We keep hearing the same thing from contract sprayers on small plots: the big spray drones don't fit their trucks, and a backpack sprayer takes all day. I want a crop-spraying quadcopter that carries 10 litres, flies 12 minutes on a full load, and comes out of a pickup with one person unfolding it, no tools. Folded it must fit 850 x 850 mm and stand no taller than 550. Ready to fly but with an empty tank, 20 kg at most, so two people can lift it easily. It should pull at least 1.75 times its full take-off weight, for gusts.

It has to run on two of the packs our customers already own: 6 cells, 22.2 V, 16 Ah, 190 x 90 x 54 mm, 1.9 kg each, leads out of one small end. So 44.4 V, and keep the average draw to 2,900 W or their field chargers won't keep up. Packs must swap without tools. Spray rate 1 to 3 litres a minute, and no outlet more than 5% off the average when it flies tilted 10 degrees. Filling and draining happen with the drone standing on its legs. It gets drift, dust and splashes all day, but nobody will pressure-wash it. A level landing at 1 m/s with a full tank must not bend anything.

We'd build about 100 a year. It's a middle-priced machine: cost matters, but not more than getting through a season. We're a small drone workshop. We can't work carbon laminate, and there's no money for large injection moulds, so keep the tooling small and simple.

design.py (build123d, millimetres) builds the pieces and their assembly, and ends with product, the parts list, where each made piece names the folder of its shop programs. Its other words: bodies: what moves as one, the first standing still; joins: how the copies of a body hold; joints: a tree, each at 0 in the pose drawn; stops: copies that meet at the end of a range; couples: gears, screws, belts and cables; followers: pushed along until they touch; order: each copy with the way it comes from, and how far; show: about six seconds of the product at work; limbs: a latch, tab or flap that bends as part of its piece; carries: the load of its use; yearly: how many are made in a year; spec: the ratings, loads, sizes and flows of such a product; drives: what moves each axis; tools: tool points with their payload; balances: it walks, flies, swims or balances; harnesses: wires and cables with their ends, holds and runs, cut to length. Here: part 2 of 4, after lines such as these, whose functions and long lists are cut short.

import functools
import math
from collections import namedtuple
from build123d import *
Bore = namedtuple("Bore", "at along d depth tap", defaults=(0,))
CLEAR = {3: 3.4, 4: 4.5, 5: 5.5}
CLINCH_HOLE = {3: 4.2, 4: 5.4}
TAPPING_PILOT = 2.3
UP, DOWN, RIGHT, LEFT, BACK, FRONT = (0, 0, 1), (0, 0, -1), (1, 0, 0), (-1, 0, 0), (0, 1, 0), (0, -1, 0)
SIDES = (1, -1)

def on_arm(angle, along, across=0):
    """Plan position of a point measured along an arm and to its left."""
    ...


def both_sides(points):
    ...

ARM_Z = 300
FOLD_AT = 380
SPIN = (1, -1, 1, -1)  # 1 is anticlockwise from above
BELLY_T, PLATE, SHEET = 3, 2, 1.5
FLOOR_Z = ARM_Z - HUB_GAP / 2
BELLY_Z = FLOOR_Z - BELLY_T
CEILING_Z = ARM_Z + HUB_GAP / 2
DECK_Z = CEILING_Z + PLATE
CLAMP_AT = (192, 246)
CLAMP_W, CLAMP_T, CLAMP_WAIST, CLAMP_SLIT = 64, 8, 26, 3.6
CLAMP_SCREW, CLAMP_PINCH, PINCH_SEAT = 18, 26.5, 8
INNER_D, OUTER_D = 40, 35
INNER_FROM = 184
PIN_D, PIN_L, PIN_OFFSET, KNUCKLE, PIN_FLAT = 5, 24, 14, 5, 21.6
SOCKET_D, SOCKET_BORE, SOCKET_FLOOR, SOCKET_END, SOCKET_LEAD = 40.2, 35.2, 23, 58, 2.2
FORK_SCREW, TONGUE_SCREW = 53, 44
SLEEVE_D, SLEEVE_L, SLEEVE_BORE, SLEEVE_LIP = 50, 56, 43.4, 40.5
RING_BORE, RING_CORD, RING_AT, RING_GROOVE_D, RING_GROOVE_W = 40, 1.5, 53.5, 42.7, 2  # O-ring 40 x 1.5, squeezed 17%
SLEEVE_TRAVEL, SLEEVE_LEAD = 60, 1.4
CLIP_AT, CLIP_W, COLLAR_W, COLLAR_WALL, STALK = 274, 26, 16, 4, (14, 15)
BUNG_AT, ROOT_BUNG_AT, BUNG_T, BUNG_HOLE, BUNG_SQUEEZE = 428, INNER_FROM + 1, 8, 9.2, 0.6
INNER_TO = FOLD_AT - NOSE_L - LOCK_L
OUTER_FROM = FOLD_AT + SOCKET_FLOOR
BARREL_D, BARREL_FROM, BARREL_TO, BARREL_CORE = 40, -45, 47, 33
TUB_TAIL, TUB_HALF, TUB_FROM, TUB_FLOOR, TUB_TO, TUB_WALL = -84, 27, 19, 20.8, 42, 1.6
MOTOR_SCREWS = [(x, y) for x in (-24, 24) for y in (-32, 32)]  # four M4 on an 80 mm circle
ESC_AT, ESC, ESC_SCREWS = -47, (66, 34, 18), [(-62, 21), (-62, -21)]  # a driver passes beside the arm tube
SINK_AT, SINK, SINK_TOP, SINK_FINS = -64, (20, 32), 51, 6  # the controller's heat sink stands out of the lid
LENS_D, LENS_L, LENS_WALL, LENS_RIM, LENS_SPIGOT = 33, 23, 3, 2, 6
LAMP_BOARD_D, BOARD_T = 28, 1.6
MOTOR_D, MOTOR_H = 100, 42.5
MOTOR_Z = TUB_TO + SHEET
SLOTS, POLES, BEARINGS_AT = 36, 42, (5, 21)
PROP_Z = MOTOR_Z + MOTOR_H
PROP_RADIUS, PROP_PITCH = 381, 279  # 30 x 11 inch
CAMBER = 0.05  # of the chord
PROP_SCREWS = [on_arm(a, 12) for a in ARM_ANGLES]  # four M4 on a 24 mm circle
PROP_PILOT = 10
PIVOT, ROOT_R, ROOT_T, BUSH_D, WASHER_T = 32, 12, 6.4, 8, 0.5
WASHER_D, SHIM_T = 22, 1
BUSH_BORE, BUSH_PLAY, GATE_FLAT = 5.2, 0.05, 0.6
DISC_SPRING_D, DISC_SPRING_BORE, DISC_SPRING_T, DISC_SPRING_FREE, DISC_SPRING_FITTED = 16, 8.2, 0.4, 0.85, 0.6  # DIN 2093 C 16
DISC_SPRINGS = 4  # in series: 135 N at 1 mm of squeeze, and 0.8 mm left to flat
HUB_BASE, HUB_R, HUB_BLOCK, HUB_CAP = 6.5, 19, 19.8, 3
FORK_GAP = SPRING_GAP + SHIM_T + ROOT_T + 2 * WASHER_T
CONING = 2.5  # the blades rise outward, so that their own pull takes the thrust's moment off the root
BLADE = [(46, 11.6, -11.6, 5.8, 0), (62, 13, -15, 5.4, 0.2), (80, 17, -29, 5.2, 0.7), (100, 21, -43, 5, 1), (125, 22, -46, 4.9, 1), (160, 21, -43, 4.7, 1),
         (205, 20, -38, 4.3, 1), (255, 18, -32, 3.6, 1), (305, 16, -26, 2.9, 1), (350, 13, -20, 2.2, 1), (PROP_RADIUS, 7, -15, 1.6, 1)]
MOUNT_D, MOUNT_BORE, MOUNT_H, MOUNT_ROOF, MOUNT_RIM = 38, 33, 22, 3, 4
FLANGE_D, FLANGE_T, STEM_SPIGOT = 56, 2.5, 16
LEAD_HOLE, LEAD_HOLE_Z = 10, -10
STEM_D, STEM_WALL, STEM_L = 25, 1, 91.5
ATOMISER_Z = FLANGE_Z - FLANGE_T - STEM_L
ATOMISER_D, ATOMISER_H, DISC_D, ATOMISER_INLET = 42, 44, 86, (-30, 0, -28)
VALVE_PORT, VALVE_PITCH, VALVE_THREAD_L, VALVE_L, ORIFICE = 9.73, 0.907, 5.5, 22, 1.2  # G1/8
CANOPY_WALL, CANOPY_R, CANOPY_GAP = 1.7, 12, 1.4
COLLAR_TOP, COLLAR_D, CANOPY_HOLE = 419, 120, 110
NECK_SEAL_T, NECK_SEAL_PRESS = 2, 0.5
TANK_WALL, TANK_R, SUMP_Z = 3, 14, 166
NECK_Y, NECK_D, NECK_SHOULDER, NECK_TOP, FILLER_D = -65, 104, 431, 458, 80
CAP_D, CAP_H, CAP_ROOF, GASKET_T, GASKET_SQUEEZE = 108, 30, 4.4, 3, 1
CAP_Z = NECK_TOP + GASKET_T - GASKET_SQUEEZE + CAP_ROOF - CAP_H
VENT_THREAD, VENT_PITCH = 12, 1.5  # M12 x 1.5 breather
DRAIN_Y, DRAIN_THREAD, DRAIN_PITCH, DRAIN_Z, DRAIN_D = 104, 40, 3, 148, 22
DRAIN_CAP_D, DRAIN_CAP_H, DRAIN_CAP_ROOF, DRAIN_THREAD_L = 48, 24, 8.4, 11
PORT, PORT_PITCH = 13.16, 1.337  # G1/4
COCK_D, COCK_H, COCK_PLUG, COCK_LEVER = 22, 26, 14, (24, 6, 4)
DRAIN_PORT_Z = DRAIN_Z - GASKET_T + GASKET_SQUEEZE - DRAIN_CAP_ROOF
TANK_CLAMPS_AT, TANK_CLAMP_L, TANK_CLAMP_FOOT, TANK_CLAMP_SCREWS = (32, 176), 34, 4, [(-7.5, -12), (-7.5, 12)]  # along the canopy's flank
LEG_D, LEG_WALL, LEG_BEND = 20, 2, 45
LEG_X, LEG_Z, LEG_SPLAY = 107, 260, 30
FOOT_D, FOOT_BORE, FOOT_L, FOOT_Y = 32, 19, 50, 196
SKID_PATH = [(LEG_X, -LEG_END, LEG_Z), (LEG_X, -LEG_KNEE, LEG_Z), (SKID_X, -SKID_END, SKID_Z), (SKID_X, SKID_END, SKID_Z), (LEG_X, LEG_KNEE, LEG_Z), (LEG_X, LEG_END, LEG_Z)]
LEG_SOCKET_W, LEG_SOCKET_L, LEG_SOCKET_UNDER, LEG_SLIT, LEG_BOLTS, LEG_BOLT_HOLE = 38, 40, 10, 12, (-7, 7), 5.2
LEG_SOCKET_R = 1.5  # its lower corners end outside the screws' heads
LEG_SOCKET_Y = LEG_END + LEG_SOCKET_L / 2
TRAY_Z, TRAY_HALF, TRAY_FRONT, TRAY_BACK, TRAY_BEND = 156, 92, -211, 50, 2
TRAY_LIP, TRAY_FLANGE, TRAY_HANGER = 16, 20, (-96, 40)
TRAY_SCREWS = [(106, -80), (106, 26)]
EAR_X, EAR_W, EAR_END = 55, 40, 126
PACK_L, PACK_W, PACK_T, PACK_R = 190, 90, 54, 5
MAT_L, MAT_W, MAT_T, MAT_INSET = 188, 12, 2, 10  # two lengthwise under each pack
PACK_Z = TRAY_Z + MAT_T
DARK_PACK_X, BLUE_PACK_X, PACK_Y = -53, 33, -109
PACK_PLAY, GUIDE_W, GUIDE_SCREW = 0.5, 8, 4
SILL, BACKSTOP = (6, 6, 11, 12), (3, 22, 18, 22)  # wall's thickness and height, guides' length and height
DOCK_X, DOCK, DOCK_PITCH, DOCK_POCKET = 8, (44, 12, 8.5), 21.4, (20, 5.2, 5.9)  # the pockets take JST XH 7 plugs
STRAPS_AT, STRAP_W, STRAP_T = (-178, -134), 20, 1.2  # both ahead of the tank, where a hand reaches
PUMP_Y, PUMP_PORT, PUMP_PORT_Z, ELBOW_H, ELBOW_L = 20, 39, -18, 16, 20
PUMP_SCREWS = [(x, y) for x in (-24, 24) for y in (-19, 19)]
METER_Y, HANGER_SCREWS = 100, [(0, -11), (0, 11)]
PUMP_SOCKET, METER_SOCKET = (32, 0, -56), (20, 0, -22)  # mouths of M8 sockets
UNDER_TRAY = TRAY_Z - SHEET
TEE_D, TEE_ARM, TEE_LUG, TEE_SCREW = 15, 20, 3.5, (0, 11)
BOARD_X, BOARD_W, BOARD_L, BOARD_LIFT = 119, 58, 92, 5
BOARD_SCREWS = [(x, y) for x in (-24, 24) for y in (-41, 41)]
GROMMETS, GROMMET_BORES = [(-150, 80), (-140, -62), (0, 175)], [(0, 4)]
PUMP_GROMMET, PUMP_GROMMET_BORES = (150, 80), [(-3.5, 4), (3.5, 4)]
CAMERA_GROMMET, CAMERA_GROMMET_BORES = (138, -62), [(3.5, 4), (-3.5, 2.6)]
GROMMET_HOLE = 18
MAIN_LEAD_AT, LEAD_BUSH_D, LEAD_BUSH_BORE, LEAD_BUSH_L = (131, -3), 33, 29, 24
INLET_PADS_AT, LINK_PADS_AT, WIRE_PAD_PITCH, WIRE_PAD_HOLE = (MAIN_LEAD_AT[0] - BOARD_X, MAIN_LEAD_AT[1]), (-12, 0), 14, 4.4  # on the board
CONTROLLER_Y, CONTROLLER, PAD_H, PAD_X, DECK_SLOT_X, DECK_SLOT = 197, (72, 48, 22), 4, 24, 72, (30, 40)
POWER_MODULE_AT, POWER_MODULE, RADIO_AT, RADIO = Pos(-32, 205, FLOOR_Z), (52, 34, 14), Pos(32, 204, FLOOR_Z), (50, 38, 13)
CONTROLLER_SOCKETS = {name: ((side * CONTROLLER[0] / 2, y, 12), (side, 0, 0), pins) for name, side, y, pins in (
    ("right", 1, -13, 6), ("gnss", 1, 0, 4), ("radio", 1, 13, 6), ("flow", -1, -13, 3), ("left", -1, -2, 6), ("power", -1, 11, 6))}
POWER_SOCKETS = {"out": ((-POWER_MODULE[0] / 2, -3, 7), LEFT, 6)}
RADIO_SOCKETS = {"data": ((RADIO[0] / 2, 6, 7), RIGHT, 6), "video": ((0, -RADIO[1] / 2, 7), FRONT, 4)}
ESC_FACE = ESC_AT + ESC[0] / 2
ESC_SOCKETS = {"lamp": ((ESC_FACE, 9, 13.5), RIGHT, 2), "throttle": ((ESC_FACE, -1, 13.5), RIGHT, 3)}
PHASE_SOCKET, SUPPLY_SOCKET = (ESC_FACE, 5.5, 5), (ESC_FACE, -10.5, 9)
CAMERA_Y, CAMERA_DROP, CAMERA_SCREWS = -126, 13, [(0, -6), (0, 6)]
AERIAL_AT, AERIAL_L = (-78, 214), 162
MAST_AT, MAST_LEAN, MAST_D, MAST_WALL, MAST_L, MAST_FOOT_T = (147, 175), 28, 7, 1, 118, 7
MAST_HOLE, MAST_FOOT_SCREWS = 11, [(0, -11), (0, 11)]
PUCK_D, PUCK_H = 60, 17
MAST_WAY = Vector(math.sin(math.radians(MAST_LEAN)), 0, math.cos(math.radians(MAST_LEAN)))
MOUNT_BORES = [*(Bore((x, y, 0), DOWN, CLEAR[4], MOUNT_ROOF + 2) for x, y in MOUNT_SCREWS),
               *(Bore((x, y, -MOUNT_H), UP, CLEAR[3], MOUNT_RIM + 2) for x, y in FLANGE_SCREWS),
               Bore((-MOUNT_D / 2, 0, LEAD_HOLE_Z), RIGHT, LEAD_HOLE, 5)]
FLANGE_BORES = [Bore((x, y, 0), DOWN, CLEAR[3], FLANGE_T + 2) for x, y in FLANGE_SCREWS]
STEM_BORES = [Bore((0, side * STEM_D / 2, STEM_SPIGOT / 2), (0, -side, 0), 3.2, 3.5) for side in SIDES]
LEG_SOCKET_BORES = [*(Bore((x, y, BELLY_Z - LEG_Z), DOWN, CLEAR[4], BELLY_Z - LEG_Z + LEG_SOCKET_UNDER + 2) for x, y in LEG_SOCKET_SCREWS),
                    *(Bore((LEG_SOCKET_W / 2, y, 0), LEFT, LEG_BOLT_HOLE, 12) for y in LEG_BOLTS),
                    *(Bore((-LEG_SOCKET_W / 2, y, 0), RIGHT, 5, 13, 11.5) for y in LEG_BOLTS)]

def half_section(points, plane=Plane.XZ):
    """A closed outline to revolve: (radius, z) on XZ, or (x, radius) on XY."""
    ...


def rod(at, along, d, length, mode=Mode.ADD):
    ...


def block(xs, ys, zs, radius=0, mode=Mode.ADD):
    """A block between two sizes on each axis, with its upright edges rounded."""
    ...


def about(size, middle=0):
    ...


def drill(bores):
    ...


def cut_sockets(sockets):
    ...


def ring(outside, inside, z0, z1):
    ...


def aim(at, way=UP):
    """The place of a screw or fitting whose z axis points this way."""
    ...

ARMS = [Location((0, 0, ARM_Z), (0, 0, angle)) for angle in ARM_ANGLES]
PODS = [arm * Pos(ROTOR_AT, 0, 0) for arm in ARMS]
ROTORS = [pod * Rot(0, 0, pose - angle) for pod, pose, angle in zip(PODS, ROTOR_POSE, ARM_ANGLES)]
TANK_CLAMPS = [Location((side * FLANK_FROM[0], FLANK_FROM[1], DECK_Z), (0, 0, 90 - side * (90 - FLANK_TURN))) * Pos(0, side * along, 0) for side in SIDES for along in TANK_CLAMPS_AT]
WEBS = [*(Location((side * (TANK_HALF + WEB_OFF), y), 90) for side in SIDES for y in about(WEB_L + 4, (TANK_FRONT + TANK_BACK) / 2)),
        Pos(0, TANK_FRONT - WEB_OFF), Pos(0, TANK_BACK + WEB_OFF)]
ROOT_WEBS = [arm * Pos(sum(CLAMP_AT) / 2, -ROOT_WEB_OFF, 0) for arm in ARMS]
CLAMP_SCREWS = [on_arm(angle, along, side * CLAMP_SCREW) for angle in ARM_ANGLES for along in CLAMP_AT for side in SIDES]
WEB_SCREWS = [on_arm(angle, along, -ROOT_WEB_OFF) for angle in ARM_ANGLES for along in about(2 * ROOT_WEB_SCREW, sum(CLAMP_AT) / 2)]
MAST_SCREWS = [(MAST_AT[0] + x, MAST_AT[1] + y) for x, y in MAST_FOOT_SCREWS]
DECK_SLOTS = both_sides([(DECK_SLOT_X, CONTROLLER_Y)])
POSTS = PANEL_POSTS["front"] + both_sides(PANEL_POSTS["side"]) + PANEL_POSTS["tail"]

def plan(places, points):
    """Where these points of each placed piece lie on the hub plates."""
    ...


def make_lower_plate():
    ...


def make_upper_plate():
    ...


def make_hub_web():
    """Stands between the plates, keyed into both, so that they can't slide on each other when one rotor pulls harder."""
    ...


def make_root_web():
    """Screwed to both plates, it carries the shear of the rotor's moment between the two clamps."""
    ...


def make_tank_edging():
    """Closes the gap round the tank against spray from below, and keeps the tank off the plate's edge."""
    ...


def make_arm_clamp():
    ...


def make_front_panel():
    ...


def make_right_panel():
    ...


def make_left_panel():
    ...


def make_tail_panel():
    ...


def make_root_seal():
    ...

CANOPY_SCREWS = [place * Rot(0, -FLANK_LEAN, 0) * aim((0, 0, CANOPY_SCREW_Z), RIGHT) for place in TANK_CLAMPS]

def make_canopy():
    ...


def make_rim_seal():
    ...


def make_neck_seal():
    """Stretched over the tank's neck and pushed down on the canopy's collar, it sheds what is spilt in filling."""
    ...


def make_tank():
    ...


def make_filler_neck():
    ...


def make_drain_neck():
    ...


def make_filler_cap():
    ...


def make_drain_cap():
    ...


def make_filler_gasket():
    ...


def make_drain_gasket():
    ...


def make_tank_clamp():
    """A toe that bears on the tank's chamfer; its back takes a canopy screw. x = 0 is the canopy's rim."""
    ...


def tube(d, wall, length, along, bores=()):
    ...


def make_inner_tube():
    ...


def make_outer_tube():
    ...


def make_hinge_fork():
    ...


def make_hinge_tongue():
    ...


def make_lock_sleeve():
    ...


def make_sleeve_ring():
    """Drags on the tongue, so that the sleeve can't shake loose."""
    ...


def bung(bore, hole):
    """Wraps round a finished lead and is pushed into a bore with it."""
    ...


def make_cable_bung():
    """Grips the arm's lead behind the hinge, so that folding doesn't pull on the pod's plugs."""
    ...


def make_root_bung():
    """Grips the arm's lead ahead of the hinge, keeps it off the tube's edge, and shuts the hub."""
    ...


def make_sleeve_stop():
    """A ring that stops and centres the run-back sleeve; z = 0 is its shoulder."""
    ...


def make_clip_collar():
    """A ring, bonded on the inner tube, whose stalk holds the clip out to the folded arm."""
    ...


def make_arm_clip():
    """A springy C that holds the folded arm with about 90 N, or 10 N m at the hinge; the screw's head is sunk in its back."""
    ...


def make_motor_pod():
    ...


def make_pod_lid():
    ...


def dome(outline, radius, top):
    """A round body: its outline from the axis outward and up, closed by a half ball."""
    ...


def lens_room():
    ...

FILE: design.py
def lens_skin():
    spigot, rim, r = BARREL_CORE / 2 - 0.15, TUB_FROM - 0.8, LENS_D / 2
    return dome([(0, -LENS_SPIGOT), (spigot - 0.1, -LENS_SPIGOT), (spigot, 0), (rim - 0.1, 0), (rim, LENS_RIM), (r + 0.1, LENS_RIM)], r, LENS_L)


def make_lamp_lens():
    with BuildPart() as part:
        add(lens_skin())
        add(lens_room(), mode=Mode.SUBTRACT)
    return part.part


def make_lamp_board():
    with BuildPart() as part:
        rod((0, 0, 0), UP, LAMP_BOARD_D, BOARD_T)
    return part.part


def make_speed_controller():
    with BuildPart() as part:
        block(about(ESC[0], ESC_AT), about(ESC[1]), (0, ESC[2]), 3)
        chamfer(part.edges().group_by(Axis.Z)[-1], 1)
        cut_sockets(ESC_SOCKETS)
        block((ESC_FACE - 8.2, ESC_FACE), about(19.3, PHASE_SOCKET[1]), about(8.3, PHASE_SOCKET[2]), mode=Mode.SUBTRACT)  # MR60
        block((ESC_FACE - 8.2, ESC_FACE), about(8.3, SUPPLY_SOCKET[1]), about(15.6, SUPPLY_SOCKET[2]), mode=Mode.SUBTRACT)  # XT60
        for z in about(7.2, SUPPLY_SOCKET[2]):
            rod((ESC_FACE - 8.2, SUPPLY_SOCKET[1], z), RIGHT, 3.5, 7.5)
        block(about(SINK[0], SINK_AT), about(SINK[1]), (ESC[2], SINK_TOP - TUB_FLOOR), 2)
        chamfer(part.edges().group_by(Axis.Z)[-1], 1.5)
        with Locations((SINK_AT, 0, SINK_TOP - TUB_FLOOR)), GridLocations(0, SINK[1] / SINK_FINS, 1, SINK_FINS - 1):
            Box(SINK[0], 2.5, 10, mode=Mode.SUBTRACT)
        for x, y in ESC_SCREWS:
            block(about(8, x), about(10, y - math.copysign(1.8, y)), (0, 8), 2)
            rod((x, y, 0), UP, 3, 7, Mode.SUBTRACT)
    return part.part


# The outrunner, about the middle of its foot

def make_motor_base():
    with BuildPart() as part:
        revolve(half_section([(12, 0), (MOTOR_D / 2, 0), (MOTOR_D / 2, 8), (48, 8), (48, 2), (15, 2), (15, 17), (28, 17), (28, 11), (30, 11), (30, 26), (28, 26), (28, 19), (15, 19),
                              (15, 27), (12, 27), (12, 21), (10.5, 21), (10.5, 11), (12, 11)]), Axis.Z)
        with Locations((0, 0, 3.5)), PolarLocations(49, 12):
            Box(6, 16, 3, mode=Mode.SUBTRACT)  # cooling air comes in here
        for x, y in MOTOR_SCREWS:
            rod((x, y, 0), UP, 9, 7)
            rod((x, y, 0), UP, 4, 7, Mode.SUBTRACT)
    return part.part


def make_motor_stator():
    with BuildPart() as part:
        with BuildSketch(Plane.XY.offset(11)):
            Circle(33)
            Circle(30, mode=Mode.SUBTRACT)
            with PolarLocations(38.5, SLOTS):
                Rectangle(13, 2.6)
        extrude(amount=15)
    return part.part


def make_motor_winding():
    with BuildPart() as part:
        with Locations((0, 0, 18.5)), PolarLocations(39, SLOTS):
            Box(9, 5.6, 20)
            Box(9, 2.6, 15, mode=Mode.SUBTRACT)
        add(ring(76, 72, 7.5, 8.5))
    return part.part


def make_bearing_outer_ring():
    return ring(24, 16.2, 0, 6)  # 6901


def make_bearing_inner_ring():
    return ring(16.1, 12, 0, 6)


def make_motor_bell():
    with BuildPart() as part:
        revolve(half_section([(0, 2), (6, 2), (6, 4), (5.5, 4), (5.5, 5), (6, 5), (6, 27), (7.8, 27), (7.8, 33), (17, 33), (17, 37.5), (44, 37.5), (48, 34), (48, 26), (MOTOR_D / 2, 26),
                              (MOTOR_D / 2, 35.5), (45, 39.5), (20, 39.5), (20, MOTOR_H), (PROP_PILOT / 2 - 0.02, MOTOR_H), (PROP_PILOT / 2 - 0.02, MOTOR_H + 3.5), (4.5, MOTOR_H + 4), (0, MOTOR_H + 4)]), Axis.Z)
        with BuildSketch(Plane.XY.offset(37)):
            with PolarLocations(33, 8):
                SlotOverall(17, 11)
        extrude(amount=3, mode=Mode.SUBTRACT)
        for x, y in PROP_SCREWS:
            rod((x, y, MOTOR_H), DOWN, 4, 8, Mode.SUBTRACT)
    return part.part


def make_motor_rotor():
    with BuildPart() as part:
        add(ring(MOTOR_D, 96, 9, 26))
        with Locations((0, 0, 18.5)), PolarLocations(47, POLES):
            Box(3, 5.4, 15)
    return part.part


def make_motor_circlip():
    return ring(15.6, 11, 4, 5)


# The folding propeller

@functools.cache
def hub_plan():
    with BuildSketch() as sketch:
        Circle(HUB_R)
        slope = math.degrees(math.asin((HUB_R - ROOT_R) / PIVOT))
        (x0, y0), (x1, y1) = on_arm(90 - slope, HUB_R), on_arm(90 - slope, ROOT_R)
        for turn in (0, 180):
            Polygon((x0, -y0), (PIVOT + x1, -y1), (PIVOT + x1, y1), (x0, y0), align=None, rotation=turn)
        with PolarLocations(PIVOT, 2):
            Circle(ROOT_R)
    return sketch.sketch


PROP_HUB_BORES = [*(Bore((x, y, HUB_BASE + FORK_GAP), DOWN, CLEAR[4], HUB_BASE + FORK_GAP + 0.5) for x, y in PROP_SCREWS),
                  *(Bore((side * PIVOT, 0, HUB_BASE), DOWN, 5, HUB_BASE + 3.2, HUB_BASE + 1.8) for side in SIDES)]


def make_propeller_hub():
    with BuildPart() as part:
        extrude(hub_plan(), amount=HUB_BASE + FORK_GAP)
        for xs in ((-60, -HUB_BLOCK), (HUB_BLOCK, 60)):
            block(xs, about(60), (HUB_BASE, 30), mode=Mode.SUBTRACT)
        rod((0, 0, 0), UP, PROP_PILOT, 30, Mode.SUBTRACT)
        drill(PROP_HUB_BORES)
    return part.part


def make_hub_cap():
    with BuildPart() as part:
        with BuildSketch():
            add(hub_plan())
            for d, points in ((CLEAR[4], PROP_SCREWS), (5.3, both_sides([(PIVOT, 0)])), (PROP_PILOT, [(0, 0)])):
                with Locations(*points):
                    Circle(d / 2, mode=Mode.SUBTRACT)
        extrude(amount=HUB_CAP)
    return part.part


def make_pivot_bush():
    return ring(BUSH_D - BUSH_PLAY, BUSH_BORE, 0, FORK_GAP)


def blade_point(station, share, side, hand):
    """A point of a section, at this share of the chord from the leading edge. side: 1 back, -1 face, 0 camber line."""
    radius, lead, trail, thick, foil = station
    y = lead + (trail - lead) * share
    z = foil * (y * PROP_PITCH / (2 * math.pi * max(radius, 100)) + 4 * CAMBER * (lead - trail) * (share * (1 - share) - 0.2))
    z += (radius - BLADE[0][0]) * math.tan(math.radians(CONING))
    if side:
        oval = (1 - abs(2 * share - 1) ** 3) ** 0.5
        aerofoil = 2.6 * math.sqrt(share) * (1 - share)
        z += side * ((thick / 2 - 0.2) * (foil * aerofoil + (1 - foil) * oval) + 0.45 * share)
    return radius - PIVOT, hand * y, z


CHORD_SHARES = (0.02, 0.08, 0.2, 0.35, 0.5, 0.65, 0.8, 0.92, 1)


def blade(hand):
    """A solid blade along +x from its pivot; hand 1 turns anticlockwise. Blades are paired by their moment, to 10 g mm."""
    with BuildPart() as part:
        sections = []
        for station in BLADE:
            points = [*(blade_point(station, s, 1, hand) for s in reversed(CHORD_SHARES)), blade_point(station, 0, 0, hand), *(blade_point(station, s, -1, hand) for s in CHORD_SHARES)]
            skin = Edge.make_spline([Vector(p) for p in points], parameters=list(range(len(points))))
            sections.append(Face(Wire([skin, Edge.make_line(points[-1], points[0])])))
        loft(sections)
        with BuildSketch():
            Circle(ROOT_R)
            Rectangle(18, 2 * ROOT_R, align=(Align.MIN, Align.CENTER))
            split(bisect_by=Plane.YZ.offset(GATE_FLAT - ROOT_R))
        extrude(amount=ROOT_T / 2, both=True, taper=1.5)
        rod((0, 0, -ROOT_T), UP, BUSH_D + 0.1, 2 * ROOT_T, Mode.SUBTRACT)
    return part.part


def make_ccw_blade():
    return blade(1)


def make_cw_blade():
    return blade(-1)


# The nozzle

def make_nozzle_mount():
    rim = MOUNT_RIM - MOUNT_H
    with BuildPart() as part:
        revolve(half_section([(0, 0), (0, -MOUNT_ROOF), (MOUNT_BORE / 2, -MOUNT_ROOF), (MOUNT_BORE / 2, 0.5 - MOUNT_H), (MOUNT_BORE / 2 + 0.5, -MOUNT_H), (FLANGE_D / 2, -MOUNT_H),
                              (FLANGE_D / 2, rim), (MOUNT_D / 2, rim), (MOUNT_D / 2, -1), (MOUNT_D / 2 - 1, 0)]), Axis.Z)
        drill(MOUNT_BORES)
    return part.part


STEM_FIT, FLANGE_BORE, FLANGE_PILOT = STEM_D - 2 * STEM_WALL - 0.3, 20, 1.5


def make_stem_flange():
    end, pilot = -FLANGE_T - STEM_SPIGOT, MOUNT_BORE / 2 - 0.05
    with BuildPart() as part:
        revolve(half_section([(FLANGE_BORE / 2, end), (STEM_FIT / 2 - 0.5, end), (STEM_FIT / 2, end + 0.5), (STEM_FIT / 2, -FLANGE_T), (FLANGE_D / 2, -FLANGE_T), (FLANGE_D / 2, 0),
                              (pilot, 0), (pilot, FLANGE_PILOT), (FLANGE_BORE / 2, FLANGE_PILOT)]), Axis.Z)
        drill(FLANGE_BORES)
    return part.part


def make_nozzle_stem():
    return tube(STEM_D, STEM_WALL, STEM_L, UP, STEM_BORES)


def make_atomiser_shell():
    r, (x, _, z) = ATOMISER_D / 2, ATOMISER_INLET
    with BuildPart() as part:
        revolve(half_section([(0, STEM_SPIGOT), (0, -ATOMISER_H - 4), (9, -ATOMISER_H - 4), (9, -ATOMISER_H), (r + 1, -ATOMISER_H), (r + 1, -37), (r, -36), (r, -10), (r - 1, -10), (r - 1, -8),
                              (r, -8), (r, -2), (r - 2, 0), (STEM_FIT / 2, 0), (STEM_FIT / 2, STEM_SPIGOT - 0.5), (STEM_FIT / 2 - 0.5, STEM_SPIGOT)]), Axis.Z)
        rod(ATOMISER_INLET, DOWN, 14, z + 43)
        block((x, 0), about(10), (-43, -33))
        rod((0, 0, -4), DOWN, 32, 28, Mode.SUBTRACT)  # motor room
        rod((0, 0, 2), DOWN, 5.06, 60, Mode.SUBTRACT)  # shaft bearings
        rod(ATOMISER_INLET, DOWN, VALVE_PORT, VALVE_THREAD_L + 1.5, Mode.SUBTRACT)
        rod(ATOMISER_INLET, DOWN, 4, z + 40, Mode.SUBTRACT)  # the liquid's way to the disc
        rod((x, 0, -38), RIGHT, 3.5, 24, Mode.SUBTRACT)
        rod((-6, 0, -36), DOWN, 4, 20, Mode.SUBTRACT)
        for bore in STEM_BORES:
            rod(bore.at, bore.along, 3, 9.5, Mode.SUBTRACT)
    return part.part


def make_atomiser_stator():
    return ring(32, 19, -28, -8)


def make_atomiser_disc():
    r = DISC_D / 2
    with BuildPart() as part:
        revolve(half_section([(0, 1), (0, -58), (r, -58), (r, -56.5), (2.5, -56.5), (2.5, -31.9), (4, -31.9), (4, -28), (9, -28), (9, -8), (4, -8), (4, -4.1), (2.5, -4.1), (2.5, 1)]), Axis.Z)
        with Locations((0, 0, -52)), PolarLocations(23, 12):
            Box(18, 1.2, 10)  # vanes between the plate and its hood
        revolve(half_section([(11, -46), (11, -47.5), (33, -47.5), (r - 1, -55), (r, -54), (33.5, -46)]), Axis.Z)
    return part.part


# Landing gear

def make_skid():
    with BuildPart() as part:
        with BuildLine():
            FilletPolyline(*SKID_PATH, radius=LEG_BEND)
        with BuildSketch(Plane(origin=SKID_PATH[0], z_dir=FRONT)):
            Circle(LEG_D / 2)
            Circle(LEG_D / 2 - LEG_WALL, mode=Mode.SUBTRACT)
        sweep()
        drill(SKID_BORES)
    return part.part


SKID_BORES = [Bore((LEG_X - LEG_D / 2, side * LEG_SOCKET_Y + y, LEG_Z), RIGHT, LEG_BOLT_HOLE, LEG_D + 2) for side in SIDES for y in LEG_BOLTS]


def leg_socket_outline():
    with BuildSketch() as sketch:
        with Locations((0, -LEG_SOCKET_UNDER)):
            Rectangle(LEG_SOCKET_W, LEG_SOCKET_UNDER + BELLY_Z - LEG_Z, align=(Align.CENTER, Align.MIN))
        fillet(sketch.vertices().group_by(Axis.Y)[0], LEG_SOCKET_R)
    return sketch.sketch


LEG_BORE = LEG_D + 0.1


def make_leg_socket():
    """Open below, so that its two cross bolts also pinch it onto the skid. They go in from outboard, its four screws from below."""
    with BuildPart() as part:
        extrude(Plane.XZ * leg_socket_outline(), amount=LEG_SOCKET_L / 2, both=True)
        rod((0, -LEG_SOCKET_L, 0), BACK, LEG_BORE, 2 * LEG_SOCKET_L, Mode.SUBTRACT)
        chamfer(part.edges().filter_by(GeomType.CIRCLE).group_by(SortBy.RADIUS)[-1], 0.5)
        block(about(LEG_SLIT), about(LEG_SOCKET_L), (-LEG_SOCKET_UNDER, 0), mode=Mode.SUBTRACT)
        drill(LEG_SOCKET_BORES)
    return part.part


def make_skid_foot():
    return ring(FOOT_D, FOOT_BORE, -FOOT_L / 2, FOOT_L / 2)  # stretched over the skid


# Battery tray and packs

PACKS = [(DARK_PACK_X, PACK_T, PACK_W), (BLUE_PACK_X, PACK_W, PACK_T)]  # place, width and height as they lie
PACK_SIDES = [edge for x, width, _ in PACKS for edge in about(width + 4 * PACK_PLAY, x)]
GUIDES = [(PACK_SIDES[0] - GUIDE_W, PACK_SIDES[0]), (PACK_SIDES[1], PACK_SIDES[2]), (PACK_SIDES[3], PACK_SIDES[3] + GUIDE_W)]
SILL_Y, BACKSTOP_Y = about(PACK_L + 2 * PACK_PLAY, PACK_Y)
GUIDE_SCREWS = [(sum(xs) / 2, y) for y in (SILL_Y + GUIDE_SCREW, BACKSTOP_Y - GUIDE_SCREW) for xs in GUIDES]
MATS = [(mat, PACK_Y) for x, width, _ in PACKS for mat in about(width - 2 * MAT_INSET, x)]
TRAY_FLAT = TRAY_HALF - TRAY_BEND
TRAY_RISE = BELLY_Z - TRAY_Z - SHEET - 2 * TRAY_BEND  # the flat part of a side
TRAY_FLANGE_FROM = TRAY_HALF + SHEET + TRAY_BEND
FILTER_AT, METER_AT, PUMP_AT = Pos(-EAR_X, DRAIN_Y, UNDER_TRAY), Pos(EAR_X, METER_Y, UNDER_TRAY), Pos(0, PUMP_Y, UNDER_TRAY)


def tray_floor():
    with BuildSketch() as sketch:
        with Locations((0, TRAY_FRONT)):
            Rectangle(2 * TRAY_FLAT, TRAY_BACK - TRAY_FRONT, align=(Align.CENTER, Align.MIN))
        with Locations(*both_sides([(EAR_X, EAR_END)])):
            RectangleRounded(EAR_W, EAR_END, 8, align=(Align.CENTER, Align.MAX))
        for x, width, _ in PACKS:
            with Locations(*[(x + side * (width + STRAP_T) / 2, y) for side in SIDES for y in STRAPS_AT]):
                SlotOverall(STRAP_W + 5, 3, rotation=90, mode=Mode.SUBTRACT)
            with Locations((x, PACK_Y + 35)):
                RectangleRounded(width - 2 * MAT_INSET - MAT_W - 2, 76, 8, mode=Mode.SUBTRACT)
        with Locations(*plan([PUMP_AT], PUMP_SCREWS), *plan([FILTER_AT, METER_AT], HANGER_SCREWS), *GUIDE_SCREWS):
            Circle(CLEAR[3] / 2, mode=Mode.SUBTRACT)
    return sketch.sketch


def tray_side():
    """A side between its two bends: x runs along the tray, y upward."""
    (front, back), top = TRAY_HANGER, TRAY_RISE - 14
    with BuildSketch() as windows:
        Polygon((TRAY_FRONT + 26, TRAY_LIP), (front + 2, TRAY_LIP), (front + 2, top - 28), align=None)
        Polygon((front + 18, TRAY_LIP), (TRAY_BACK - 17, TRAY_LIP), (back - 16, top), (front + 18, top), align=None)
        fillet(windows.vertices(), 6)
    with BuildSketch() as sketch:
        Polygon((TRAY_FRONT, 0), (TRAY_BACK, 0), (TRAY_BACK, TRAY_LIP), (back, top + 4), (back, TRAY_RISE), (front, TRAY_RISE), (front, top - 12), (TRAY_FRONT, TRAY_LIP), align=None)
        add(windows.sketch, mode=Mode.SUBTRACT)
    return sketch.sketch


def tray_flange():
    with BuildSketch() as sketch:
        with Locations((TRAY_FLANGE_FROM, TRAY_HANGER[0])):
            Rectangle(TRAY_FLANGE - TRAY_BEND, TRAY_HANGER[1] - TRAY_HANGER[0], align=Align.MIN)
        fillet(sketch.vertices().group_by(Axis.X)[-1], 4)
        with Locations(*TRAY_SCREWS):
            Circle(CLEAR[5] / 2, mode=Mode.SUBTRACT)  # room for the scatter of four bends
    return sketch.sketch


def make_battery_tray():
    with BuildPart() as part:
        extrude(Plane.YZ.offset(TRAY_HALF) * Pos(0, TRAY_Z + TRAY_BEND) * tray_side(), amount=SHEET, dir=RIGHT)
        for centre, corner, (y0, y1) in (((TRAY_FLAT, TRAY_Z + TRAY_BEND), (Align.MIN, Align.MAX), (TRAY_FRONT, TRAY_BACK)),
                                         ((TRAY_FLANGE_FROM, BELLY_Z - SHEET - TRAY_BEND), (Align.MAX, Align.MIN), TRAY_HANGER)):
            with BuildSketch(Plane.XZ.offset(-y1)):
                with Locations(centre):
                    Circle(TRAY_BEND + SHEET)
                    Circle(TRAY_BEND, mode=Mode.SUBTRACT)
                    Rectangle(10, 10, align=corner, mode=Mode.INTERSECT)
            extrude(amount=y1 - y0)
        extrude(Pos(0, 0, BELLY_Z - SHEET) * tray_flange(), amount=SHEET, dir=UP)
        mirror(about=Plane.YZ)
        extrude(Pos(0, 0, UNDER_TRAY) * tray_floor(), amount=SHEET, dir=UP)
    return part.part


def make_battery_mat():
    with BuildPart() as part:
        block(about(MAT_W), about(MAT_L), (0, MAT_T), 4)
    return part.part


def pack_stop(toward, wall, height, length, guide_height):
    """A wall across the tray with its face at y = 0, and three guides that reach toward the packs."""
    with BuildPart() as part:
        block((GUIDES[0][0] + 3, GUIDES[-1][1] - 3), sorted((0, -toward * wall)), (0, height))
        fillet(part.edges().filter_by(Axis.X).group_by(Axis.Z)[-1], 1)
        for xs in GUIDES:
            block(xs, sorted((-toward * wall, toward * length)), (0, guide_height), 3)
            rod((sum(xs) / 2, toward * GUIDE_SCREW, 0), UP, TAPPING_PILOT, 10, Mode.SUBTRACT)
    return part.part


def make_pack_sill():
    """The packs slide in over it and drop behind it."""
    return pack_stop(1, *SILL)


def make_pack_backstop():
    return pack_stop(-1, *BACKSTOP)


def make_balance_dock():
    """Two blind pockets under the tray's edge, which hold the packs' balance plugs and cover their contacts in flight."""
    with BuildPart() as part:
        block(about(DOCK[0]), (0, DOCK[1]), about(DOCK[2]))
        for x in about(DOCK_PITCH):
            block(about(DOCK_POCKET[0], x), (0, DOCK_POCKET[1]), about(DOCK_POCKET[2]), mode=Mode.SUBTRACT)
    return part.part


def pack(width, height):
    """Six pouch cells in a wrap, standing on z = 0, with a collar round the leads at the -y end."""
    with BuildPart() as part:
        with Locations((0, 0, height / 2)):
            Box(width, PACK_L, height)
        fillet(part.edges(), PACK_R)
        with BuildSketch(Plane.XZ.offset(PACK_L / 2)):
            with Locations((0, height / 2)):
                RectangleRounded(width - 11, height - 11, 12)
                RectangleRounded(width - 24, height - 26, 10, mode=Mode.SUBTRACT)
        extrude(amount=4)
    return part.part


def make_dark_battery():
    return pack(*PACKS[0][1:])


def make_blue_battery():
    return pack(*PACKS[1][1:])


def strap(width, height):
    with BuildPart() as part:
        with BuildSketch(Plane.XZ) as inside:
            with Locations((0, (height + MAT_T - SHEET) / 2)):
                Rectangle(width, height + MAT_T + SHEET)
            fillet(inside.vertices().group_by(Axis.Y)[-1], PACK_R)
            hole = inside.sketch_local
            offset(amount=STRAP_T)
            add(hole, mode=Mode.SUBTRACT)
        extrude(amount=STRAP_W / 2, both=True)
    return part.part


def make_tall_strap():
    return strap(*PACKS[0][1:])


def make_wide_strap():
    return strap(*PACKS[1][1:])


# Plumbing; the units hang from z = 0

def make_pump_housing():
    with BuildPart() as part:
        block(about(64), about(52), (-34, 0), 6)
        rod((-PUMP_PORT, 0, PUMP_PORT_Z), RIGHT, 21, 2 * PUMP_PORT)
        rod((0, 0, -34), DOWN, 52, 42)
        fillet(part.edges().sort_by(Axis.Z)[0], 4)
        rod(PUMP_SOCKET, LEFT, 8, 8)
        rod((0, 0, -42), DOWN, 47, 28, Mode.SUBTRACT)  # motor room
        rod((0, 0, -26), DOWN, 24, 10, Mode.SUBTRACT)  # the eccentric's room, behind the diaphragm
        rod((0, 0, -30), DOWN, 6.06, 44, Mode.SUBTRACT)
        rod((12, 0, -68), DOWN, 2, 10, Mode.SUBTRACT)  # membrane vent
        rod((0, 0, -13), DOWN, 34, 10, Mode.SUBTRACT)  # pump chamber
        rod((-PUMP_PORT, 0, PUMP_PORT_Z), RIGHT, 6.5, 2 * PUMP_PORT, Mode.SUBTRACT)
        for side in SIDES:
            rod((side * PUMP_PORT, 0, PUMP_PORT_Z), (-side, 0, 0), PORT, 10, Mode.SUBTRACT)
        for x, y in PUMP_SCREWS:
            rod((x, y, 0), DOWN, 3, 8, Mode.SUBTRACT)
            rod((x, y, -34), DOWN, 5.5, 2.5)
    return part.part


def make_pump_stator():
    return ring(47, 29, -66, -46)


def make_pump_rotor():
    with BuildPart() as part:
        revolve(half_section([(0, -28), (0, -73), (3, -73), (3, -69.9), (5, -69.9), (5, -66), (14, -66), (14, -46), (5, -46), (5, -42.1), (3, -42.1), (3, -28)]), Axis.Z)
        rod((1.5, 0, -27), DOWN, 19, 7)  # eccentric
    return part.part


def elbow(hose):
    """A swivel elbow: G1/4 thread down from z = 0, push fitting toward +x."""
    with BuildPart() as part:
        with BuildSketch():
            RegularPolygon(8.5, 6, major_radius=False)
        extrude(amount=5)
        rod((0, 0, -7.5), UP, PORT, 7.5 + ELBOW_H)
        rod((-8, 0, ELBOW_H), RIGHT, hose + 7, ELBOW_L + 5)
        rod((0, 0, ELBOW_H), RIGHT, hose + 4, ELBOW_L)
        rod((0, 0, -8), UP, 8, 8 + ELBOW_H, Mode.SUBTRACT)
        rod((-4, 0, ELBOW_H), RIGHT, hose / 2 + 0.5, 30, Mode.SUBTRACT)
    return part.part


def make_suction_elbow():
    return elbow(12)


def make_pressure_elbow():
    return elbow(8)


def cock_plug_outline(play):
    r, seat, collar = COCK_PLUG / 2 - play, 7 + play, (COCK_H - 4 + play, COCK_H - 2 - play)
    return half_section([(0, seat), (r, seat), (r, collar[0]), (r + 1, collar[0]), (r + 1, collar[1]), (r, collar[1]), (r, COCK_H + COCK_LEVER[2]), (0, COCK_H + COCK_LEVER[2])])


def make_drain_cock():
    """A quarter-turn angle valve with the suction elbow's ports; two lugs stop its lever."""
    half = COCK_LEVER[1] / 2
    with BuildPart() as part:
        add(elbow(12))
        rod((0, 0, 5), UP, COCK_D, COCK_H - 5)
        block((7.5, 9.5), (-half - 2, -half), (COCK_H, COCK_H + 3))
        block((-half - 2, -half), (7.5, 9.5), (COCK_H, COCK_H + 3))
        revolve(cock_plug_outline(0), Axis.Z, mode=Mode.SUBTRACT)
        rod((0, 0, 0), UP, 8, ELBOW_H, Mode.SUBTRACT)
        rod((0, 0, ELBOW_H), RIGHT, 6.5, ELBOW_L, Mode.SUBTRACT)
    return part.part


def make_cock_plug():
    length, width, height = COCK_LEVER
    with BuildPart() as part:
        revolve(cock_plug_outline(0.03), Axis.Z)
        block((0, length), about(width), (COCK_H + 0.5, COCK_H + height), 2)
        rod((0, 0, 0), UP, 8, ELBOW_H + 4, Mode.SUBTRACT)
        rod((0, 0, ELBOW_H), RIGHT, 6.5, COCK_PLUG, Mode.SUBTRACT)
    return part.part


FILTER_PORT, METER_PORT = 22, 28


def make_filter():
    with BuildPart() as part:
        rod((0, 0, 0), DOWN, 34, 44)
        rod((0, 0, -44), DOWN, 30, 24)
        fillet(part.edges().sort_by(Axis.Z)[0], 5)
        for d, mode in ((18, Mode.ADD), (6.5, Mode.SUBTRACT)):
            rod((0, FILTER_PORT, PUMP_PORT_Z), FRONT, d, 2 * FILTER_PORT, mode)
        rod((0, 0, -10), DOWN, 25, 54, Mode.SUBTRACT)
        for x, y in HANGER_SCREWS:
            rod((x, y, 0), DOWN, 3, 8, Mode.SUBTRACT)
    return part.part


def make_flow_meter():
    with BuildPart() as part:
        block(about(28), about(34), (-30, 0), 6)
        rod(METER_SOCKET, LEFT, 8, 7)
        rod((0, -METER_PORT, PUMP_PORT_Z), BACK, 19, 2 * METER_PORT)
        rod((0, -METER_PORT, PUMP_PORT_Z), BACK, 5, 2 * METER_PORT, Mode.SUBTRACT)
        for x, y in HANGER_SCREWS:
            rod((x, y, 0), DOWN, 3, 8, Mode.SUBTRACT)
    return part.part


def make_check_valve():
    """One on each atomiser: it keeps the hose full when the pump stops, and its orifice shares out the flow. G1/8 thread down from z = 0, push fitting above.

    The orifice drops 0.16 bar at 0.25 L/min and 2.6 bar at 1 L/min; ten degrees of tilt put 0.017 bar between two atomisers."""
    with BuildPart() as part:
        with BuildSketch():
            RegularPolygon(6.5, 6, major_radius=False)
        extrude(amount=5)
        rod((0, 0, 0), DOWN, VALVE_PORT, VALVE_THREAD_L)
        rod((0, 0, 0), UP, 12.5, VALVE_L - 3)
        rod((0, 0, 0), UP, 11, VALVE_L)
        rod((0, 0, 1), UP, 5, VALVE_L, Mode.SUBTRACT)
        rod((0, 0, 0), UP, ORIFICE, 1, Mode.SUBTRACT)
        rod((0, 0, 0), DOWN, 4, VALVE_THREAD_L, Mode.SUBTRACT)
    return part.part


def make_hose_tee():
    with BuildPart() as part:
        block(about(10), (0, 16), (TEE_D / 2 - TEE_LUG, TEE_D / 2), 3)
        for d, mode in ((TEE_D - 1, Mode.ADD), (5, Mode.SUBTRACT)):
            rod((-TEE_ARM, 0, 0), RIGHT, d, 2 * TEE_ARM, mode)
            rod((0, 0, 0), FRONT, d - 0.5, TEE_ARM, mode)
        rod((*TEE_SCREW, 0), UP, CLEAR[3], 10, Mode.SUBTRACT)
    return part.part


def make_breather():
    with BuildPart() as part:
        rod((0, 0, -6), UP, VENT_THREAD, 6)
        rod((0, 0, 0), UP, 17, 8)
        fillet(part.edges().sort_by(Axis.Z)[-1], 3)
        rod((0, 0, -6), UP, 5, 11, Mode.SUBTRACT)
        rod((-10, 0, 3), RIGHT, 2, 20, Mode.SUBTRACT)
    return part.part


# Electrics

def make_distribution_board():
    with BuildPart() as part:
        with BuildSketch():
            RectangleRounded(BOARD_W, BOARD_L, 3)
            with Locations(*BOARD_SCREWS):
                Circle(1.6, mode=Mode.SUBTRACT)
            for at, turn in ((INLET_PADS_AT, 90), (LINK_PADS_AT, 0)):
                with Locations(at), PolarLocations(WIRE_PAD_PITCH / 2, 2, turn):
                    Circle(WIRE_PAD_HOLE / 2, mode=Mode.SUBTRACT)
        extrude(amount=BOARD_T)
    return part.part


def cased_unit(size, sockets):
    with BuildPart() as part:
        block(about(size[0]), about(size[1]), (0, size[2]), 3)
        chamfer(part.edges().group_by(Axis.Z)[-1], 1)
        cut_sockets(sockets)
    return part.part


def make_flight_controller():
    return cased_unit(CONTROLLER, CONTROLLER_SOCKETS)


def make_power_module():
    return cased_unit(POWER_MODULE, POWER_SOCKETS)


def make_radio():
    return cased_unit(RADIO, RADIO_SOCKETS)


def make_damping_pad():
    with BuildPart() as part:
        block(about(14), about(40), (0, PAD_H), 2)
    return part.part

def make_camera():
    with BuildPart() as part:
        rod((0, 12, -CAMERA_DROP), FRONT, 23, 24)
        rod((0, -12, -CAMERA_DROP), FRONT, 16, 6)
        rod((0, -18, -CAMERA_DROP), BACK, 9, 1.5, Mode.SUBTRACT)
        block(about(10), about(22), (-8, 0), 2)
        for x, y in CAMERA_SCREWS:
            rod((x, y, 0), DOWN, 3, 7.5, Mode.SUBTRACT)
    return part.part


def make_aerial():
    with BuildPart() as part:
        revolve(half_section([(0, 9), (0, -AERIAL_L), (2.5, -AERIAL_L), (4, 3 - AERIAL_L), (5, -40), (5.5, -38), (5.5, 0), (3, 0), (3, 9)]), Axis.Z)
    return part.part


def make_mast_foot():
    """Its spigot lines the lead's hole in the upper plate."""
    with BuildPart() as part:
        rod(MAST_WAY * 4, MAST_WAY, 15, 18)
        rod((0, 0, 0), UP, 30, MAST_FOOT_T)
        rod((0, 0, 0), DOWN, MAST_HOLE - 0.5, PLATE + 0.5)
        for x, y in MAST_FOOT_SCREWS:
            rod((x, y, 0), UP, CLEAR[3], MAST_FOOT_T, Mode.SUBTRACT)
        rod(MAST_WAY * 3, MAST_WAY, MAST_D + 0.3, 30, Mode.SUBTRACT)
        rod(MAST_WAY * -6, MAST_WAY, MAST_D - 2 * MAST_WALL, 30, Mode.SUBTRACT)
    return part.part


def make_mast():
    return tube(MAST_D, MAST_WALL, MAST_L, UP)


def make_puck_seat():
    with BuildPart() as part:
        revolve(half_section([(0, 0), (0, -5), (9, -5), (18, -2), (18, 0)]), Axis.Z)
        rod(MAST_WAY * -18, MAST_WAY, 11, 15)
        rod(MAST_WAY * -4, -MAST_WAY, MAST_D + 0.3, 30, Mode.SUBTRACT)
        rod(MAST_WAY * 5, -MAST_WAY, MAST_D - 2 * MAST_WALL, 30, Mode.SUBTRACT)
    return part.part


def make_gnss_puck():
    with BuildPart() as part:
        rod((0, 0, 0), UP, PUCK_D, PUCK_H)
        fillet(part.edges().sort_by(Axis.Z)[-1], 9)
        fillet(part.edges().sort_by(Axis.Z)[0], 6)
        rod((0, 0, PUCK_H), UP, 12, 3)  # status lamp
        fillet(part.edges().sort_by(Axis.Z)[-1], 2.5)
    return part.part


def make_lead_bush():
    """Lines the main lead's hole, and lets its plug pass."""
    r, bore = LEAD_BUSH_D / 2 - 0.15, LEAD_BUSH_BORE / 2
    with BuildPart() as part:
        revolve(half_section([(bore, -LEAD_BUSH_L), (r, -LEAD_BUSH_L), (r, BELLY_T), (r + 3, BELLY_T), (r + 3, BELLY_T + 1.5), (bore + 1, BELLY_T + 1.5), (bore, BELLY_T)]), Axis.Z)
    return part.part


def make_lead_bung():
    """Shuts the bush round the main lead and grips it, so that no pull reaches the board."""
    return bung(LEAD_BUSH_BORE, 11)


def make_lead_grommet():
    r = LEAD_HOLE / 2
    with BuildPart() as part:
        revolve(half_section([(3.5, -5), (r, -5), (r + 0.7, -3.6), (r, -3.6), (r, 0), (r + 1, 0), (r + 1, 1.5), (3.5, 1.5)]), Axis.Z)
    return part.part


def sealing_grommet(bores):
    """Closed but for a tight bore for each lead."""
    r = GROMMET_HOLE / 2
    with BuildPart() as part:
        revolve(half_section([(0, -1.5), (r - 0.3, -1.5), (r + 0.8, 0), (r, 0), (r, BELLY_T), (r + 2, BELLY_T), (r + 2, BELLY_T + 1.5), (0, BELLY_T + 1.5)]), Axis.Z)
        for x, d in bores:
            rod((x, 0, -1.5), UP, d, BELLY_T + 3, Mode.SUBTRACT)
    return part.part


def make_grommet():
    return sealing_grommet(GROMMET_BORES)


def make_pump_grommet():
    return sealing_grommet(PUMP_GROMMET_BORES)


def make_camera_grommet():
    return sealing_grommet(CAMERA_GROMMET_BORES)


def make_deck_grommet():
    width, length = DECK_SLOT
    with BuildPart() as part:
        for more, zs, mode in ((0, (0, PLATE), Mode.ADD), (1.5, (-1.5, 0), Mode.ADD), (1.5, (PLATE, PLATE + 1.5), Mode.ADD), (-1.5, (-1.5, PLATE + 1.5), Mode.SUBTRACT)):
            block(about(width + 2 * more), about(length + 2 * more), zs, width / 4 + more, mode)
    return part.part


# Standard parts

def make_screw(kind, d, length):
    head, high, key = {("button", 3): (5.7, 1.65, 2), ("button", 4): (7.6, 2.2, 2.5), ("button", 5): (9.5, 2.75, 3),
                       ("cap", 3): (5.5, 3, 2.5), ("cap", 4): (7, 4, 3), ("cap", 5): (8.5, 5, 4), ("pan", 2.9): (5.5, 2.4, 1.8)}[kind, d]
    with BuildPart() as part:
        with BuildSketch(Plane.XZ):
            with BuildLine():
                crown, shoulder = ((0.45 * head, high), (head / 2, 0.9 * high)) if kind == "cap" else ((0.24 * head, high), (head / 2, 0.15 * high))
                Polyline(crown, (0, high), (0, -length), (d / 2, -length), (d / 2, 0), (head / 2, 0), shoulder)
                RadiusArc(shoulder, crown, -0.6 * head)
            make_face()
        revolve(axis=Axis.Z)
        with BuildSketch(Plane.XY.offset(high)):
            RegularPolygon(key / 2, 6, major_radius=False)
        extrude(amount=-0.55 * high, mode=Mode.SUBTRACT)
    return part.part


def make_nut(d, flats, high, collar=0):
    with BuildPart() as part:
        with BuildSketch():
            RegularPolygon(flats / 2, 6, major_radius=False)
        extrude(amount=high)
        if collar:
            rod((0, 0, high), UP, flats - 0.6, collar)
        rod((0, 0, 0), UP, d, high + collar, Mode.SUBTRACT)
    return part.part


def make_clinch_nut(d):
    body, high = {3: (6.3, 1.5), 4: (7.9, 2)}[d]
    with BuildPart() as part:
        revolve(half_section([(d / 2, -0.9), (CLINCH_HOLE[d] / 2, -0.9), (CLINCH_HOLE[d] / 2, 0), (body / 2, 0), (body / 2, high), (d / 2, high)]), Axis.Z)
    return part.part


def make_hinge_pin():
    with BuildPart() as part:
        rod((0, 0, 0), UP, PIN_D, PIN_L)
        chamfer(part.edges().filter_by(GeomType.CIRCLE), 0.5)
        rod((0, 0, PIN_L - 1), DOWN, PIN_D + 0.08, 4)  # knurl
    return part.part


def make_set_screw():
    with BuildPart() as part:
        rod((0, 0, 0), DOWN, 2.5, 4)
        chamfer(part.edges().filter_by(GeomType.CIRCLE), 0.3)
        with BuildSketch():
            RegularPolygon(0.65, 6, major_radius=False)
        extrude(amount=-1.5, mode=Mode.SUBTRACT)
    return part.part


def make_standoff():
    return ring(CLINCH_HOLE[3], 3, 0, BELLY_T + BOARD_LIFT)


def make_insert():
    return ring(4, 3, -4, 0)


def make_friction_washer():
    return ring(WASHER_D, DISC_SPRING_BORE, 0, WASHER_T)


def make_spring_shim():
    """Takes the disc springs' rim."""
    return ring(WASHER_D, DISC_SPRING_BORE, 0, SHIM_T)


def make_disc_spring():
    """As fitted, with its inner edge on z = 0."""
    inside, outside = DISC_SPRING_BORE / 2, DISC_SPRING_D / 2
    with BuildPart() as part:
        revolve(half_section([(inside, 0), (outside, DISC_SPRING_FITTED - DISC_SPRING_T), (outside, DISC_SPRING_FITTED), (inside, DISC_SPRING_T)]), Axis.Z)
    return part.part


def each(places, *inner):
    return [place * spot for place in places for spot in inner or [Location()]]


def level(points, z, way=UP):
    return [aim((x, y, z), way) for x, y in points]


MOTORS = each(PODS, Pos(0, 0, MOTOR_Z))
BELLS = each(ROTORS, Pos(0, 0, MOTOR_Z))
PROPS = each(ROTORS, Pos(0, 0, PROP_Z))
PIVOTS = each(PROPS, *(Rot(0, 0, turn) * Pos(PIVOT, 0, 0) for turn in (0, 180)))
ATOMISERS = each(PODS, Pos(0, 0, ATOMISER_Z))
BLADE_HANDS = [hand for hand in SPIN for _ in SIDES]
FOLDS = each(ARMS, Pos(FOLD_AT, 0, 0))
CLAMPS = each(ARMS, *(Pos(along, 0, 0) for along in CLAMP_AT))
COLLARS = each(ARMS, Pos(CLIP_AT, 0, 0))
PACK_PLACES = [Pos(x, PACK_Y, PACK_Z) for x, _, _ in PACKS]
DOCK_AT = Pos(DOCK_X, TRAY_FRONT, UNDER_TRAY - DOCK[2] / 2)
DRAIN_COCK = Location(Plane((0, DRAIN_Y, DRAIN_PORT_Z), (*on_arm(30, 1), 0), DOWN))
VALVES = each(ATOMISERS, Pos(ATOMISER_INLET))
SPRING_STACK = [aim((0, 0, HUB_BASE + (2 * pair + 1) * DISC_SPRING_FITTED), rim) for pair in range(DISC_SPRINGS // 2) for rim in (DOWN, UP)]
INLET_ELBOW, OUTLET_ELBOW = (PUMP_AT * Location(Plane((side * PUMP_PORT, 0, PUMP_PORT_Z), BACK, (side, 0, 0))) for side in (-1, 1))
HUB_TOP = HUB_BASE + FORK_GAP + HUB_CAP
ON_EDGE = Location((0, PLATE / 2, ARM_Z), (90, 0, 0))

if __name__ == "__main__":
    m3x8, m3x12, m4x8, button4x10, m5x20 = (make_screw("button", *size) for size in ((3, 8), (3, 12), (4, 8), (4, 10), (5, 20)))
    m3x16, m4x10, m4x12, m4x16, m4x25, m4x30, m5x40 = (make_screw("cap", *size) for size in ((3, 16), (4, 10), (4, 12), (4, 16), (4, 25), (4, 30), (5, 40)))
    tapping, lock_nut, clinch3, clinch4 = make_screw("pan", 2.9, 9.5), make_nut(3, 5.5, 2.4, 1.6), make_clinch_nut(3), make_clinch_nut(4)
    standoff, insert, washer, grommet, pad, set_screw = make_standoff(), make_insert(), make_friction_washer(), make_grommet(), make_damping_pad(), make_set_screw()
    clamp, seal, collar, board, tank_clamp = make_arm_clamp(), make_root_seal(), make_clip_collar(), make_distribution_board(), make_tank_clamp()
    inner, outer, fork, tongue, pin, sleeve, clip = make_inner_tube(), make_outer_tube(), make_hinge_fork(), make_hinge_tongue(), make_hinge_pin(), make_lock_sleeve(), make_arm_clip()
    stop, cable_bung, pod, lid, lens, lamp, esc = make_sleeve_stop(), make_cable_bung(), make_motor_pod(), make_pod_lid(), make_lamp_lens(), make_lamp_board(), make_speed_controller()
    base, stator, winding, bell, rotor, circlip = make_motor_base(), make_motor_stator(), make_motor_winding(), make_motor_bell(), make_motor_rotor(), make_motor_circlip()
    outer_ring, inner_ring = make_bearing_outer_ring(), make_bearing_inner_ring()
    hub, hub_cap, bush, ccw, cw = make_propeller_hub(), make_hub_cap(), make_pivot_bush(), make_ccw_blade(), make_cw_blade()
    mount, flange, stem, shell, coil, disc = make_nozzle_mount(), make_stem_flange(), make_nozzle_stem(), make_atomiser_shell(), make_atomiser_stator(), make_atomiser_disc()
    web, root_web, lead_grommet, mat = make_hub_web(), make_root_web(), make_lead_grommet(), make_battery_mat()
    o_ring, spring, shim, deck_grommet, root_bung = make_sleeve_ring(), make_disc_spring(), make_spring_shim(), make_deck_grommet(), make_root_bung()
    skid, socket, foot, tee, valve = make_skid(), make_leg_socket(), make_skid_foot(), make_hose_tee(), make_check_valve()
    assembly = Compound(children=[
        Location((0, 0, BELLY_Z)) * make_lower_plate(),  # Lower plate-1
        Location((0, 0, CEILING_Z)) * make_upper_plate(),  # Upper plate-1
        *[place * web for place in each(WEBS, ON_EDGE)],  # Hub web
        *[place * root_web for place in ROOT_WEBS],  # Root web
        *[place * button4x10 for place in level(WEB_SCREWS, BELLY_Z, DOWN) + level(WEB_SCREWS, DECK_Z)],  # Web screw, thread lock
        *[place * clamp for place in CLAMPS],  # Arm clamp
        *[place * m3x8 for place in level(CLAMP_SCREWS, BELLY_Z, DOWN)],  # Belly screw, thread lock
        *[place * m3x8 for place in level(CLAMP_SCREWS, DECK_Z)],  # Deck screw, thread lock
        *[place * m3x16 for place in each(CLAMPS, aim((0, CLAMP_PINCH, -PINCH_SEAT), DOWN))],  # Clamp pinch screw, thread lock
        *[place * m3x8 for place in each(ARMS, aim((CLAMP_AT[1], -CLAMP_WAIST, 0), FRONT))],  # Arm locating screw, thread lock
        *[place * seal for place in each(ARMS, Location((CLAMP_AT[1] + CLAMP_T / 2, 0, 0), (0, 90, 0)))],  # Root seal
        Location((0, 0, FLOOR_Z)) * make_front_panel(),  # Front panel-1
        Location((0, 0, FLOOR_Z)) * make_right_panel(),  # Right panel-1
        Location((0, 0, FLOOR_Z)) * make_left_panel(),  # Left panel-1
        Location((0, 0, FLOOR_Z)) * make_tail_panel(),  # Tail panel-1
        *[place * tapping for place in level(POSTS, BELLY_Z, DOWN)],  # Panel screw
        *[place * grommet for place in level(GROMMETS, BELLY_Z)],  # Grommet
        Location((*PUMP_GROMMET, BELLY_Z)) * make_pump_grommet(),  # Pump grommet-1
        Location((*CAMERA_GROMMET, BELLY_Z)) * make_camera_grommet(),  # Camera grommet-1
        Location((0, 0, BELLY_Z)) * make_tank_edging(),  # Tank edging-1
        *[place * deck_grommet for place in level(DECK_SLOTS, CEILING_Z)],  # Deck grommet
        Location((*MAIN_LEAD_AT, BELLY_Z)) * make_lead_bush(),  # Lead bush-1
        Location((*MAIN_LEAD_AT, BELLY_Z - LEAD_BUSH_L)) * make_lead_bung(),  # Lead bung-1
        Location() * make_canopy(),  # Canopy-1
        Location((0, 0, DECK_Z)) * make_rim_seal(),  # Rim seal-1
        Location((0, NECK_Y, COLLAR_TOP - NECK_SEAL_PRESS)) * make_neck_seal(),  # Neck seal-1
        *[place * m3x8 for place in CANOPY_SCREWS],  # Canopy screw, nylon patch
        *[place * insert for place in each(CANOPY_SCREWS, Pos(0, 0, -CANOPY_WALL))],  # Canopy insert
        Location() * make_tank(),  # Tank-1
        Location((0, NECK_Y, NECK_SHOULDER)) * make_filler_neck(),  # Filler neck-1
        aim((0, DRAIN_Y, SUMP_Z), DOWN) * make_drain_neck(),  # Drain neck-1
        *[place * tank_clamp for place in TANK_CLAMPS],  # Tank clamp
        *[place * m3x8 for place in each(TANK_CLAMPS, *level(TANK_CLAMP_SCREWS, TANK_CLAMP_FOOT))],  # Tank clamp screw, thread lock
        *[place * clinch3 for place in level(plan(TANK_CLAMPS, TANK_CLAMP_SCREWS) + MAST_SCREWS, CEILING_Z, DOWN)],  # Deck nut
        Location((0, NECK_Y, CAP_Z)) * make_filler_cap(),  # Filler cap-1
        Location((0, NECK_Y, NECK_TOP - GASKET_SQUEEZE)) * make_filler_gasket(),  # Filler gasket-1
        Location((0, NECK_Y, CAP_Z + CAP_H)) * make_breather(),  # Breather-1
        aim((0, DRAIN_Y, DRAIN_PORT_Z + DRAIN_CAP_H), DOWN) * make_drain_cap(),  # Drain cap-1
        aim((0, DRAIN_Y, DRAIN_Z + GASKET_SQUEEZE), DOWN) * make_drain_gasket(),  # Drain gasket-1
        *[place * inner for place in each(ARMS, Pos(INNER_FROM, 0, 0))],  # Inner tube
        *[place * fork for place in FOLDS],  # Hinge fork
        *[place * set_screw for place in each(FOLDS, Pos(-FORK_SCREW, 0, INNER_D / 2 + 0.2))],  # Fork screw, thread lock
        *[place * pin for place in each(FOLDS, Pos(0, PIN_OFFSET, -PIN_L / 2))],  # Hinge pin
        *[place * tongue for place in each(FOLDS, Rot(0, 180, 0))],  # Hinge tongue
        *[place * set_screw for place in each(FOLDS, Pos(TONGUE_SCREW, 0, SOCKET_D / 2 - 0.2))],  # Tongue screw, thread lock
        *[place * sleeve for place in each(ARMS, aim((INNER_TO, 0, 0), RIGHT))],  # Lock sleeve
        *[place * o_ring for place in each(ARMS, aim((INNER_TO + RING_AT, 0, 0), RIGHT))],  # Sleeve O-ring
        *[place * outer for place in each(ARMS, Pos(OUTER_FROM, 0, 0))],  # Outer tube
        *[place * stop for place in each(ARMS, aim((INNER_TO + SLEEVE_L + SLEEVE_TRAVEL, 0, 0), RIGHT))],  # Sleeve stop
        *[place * cable_bung for place in each(ARMS, aim((BUNG_AT, 0, 0), RIGHT))],  # Cable bung
        *[place * root_bung for place in each(ARMS, aim((ROOT_BUNG_AT, 0, 0), RIGHT))],  # Root bung
        *[place * collar for place in COLLARS],  # Clip collar
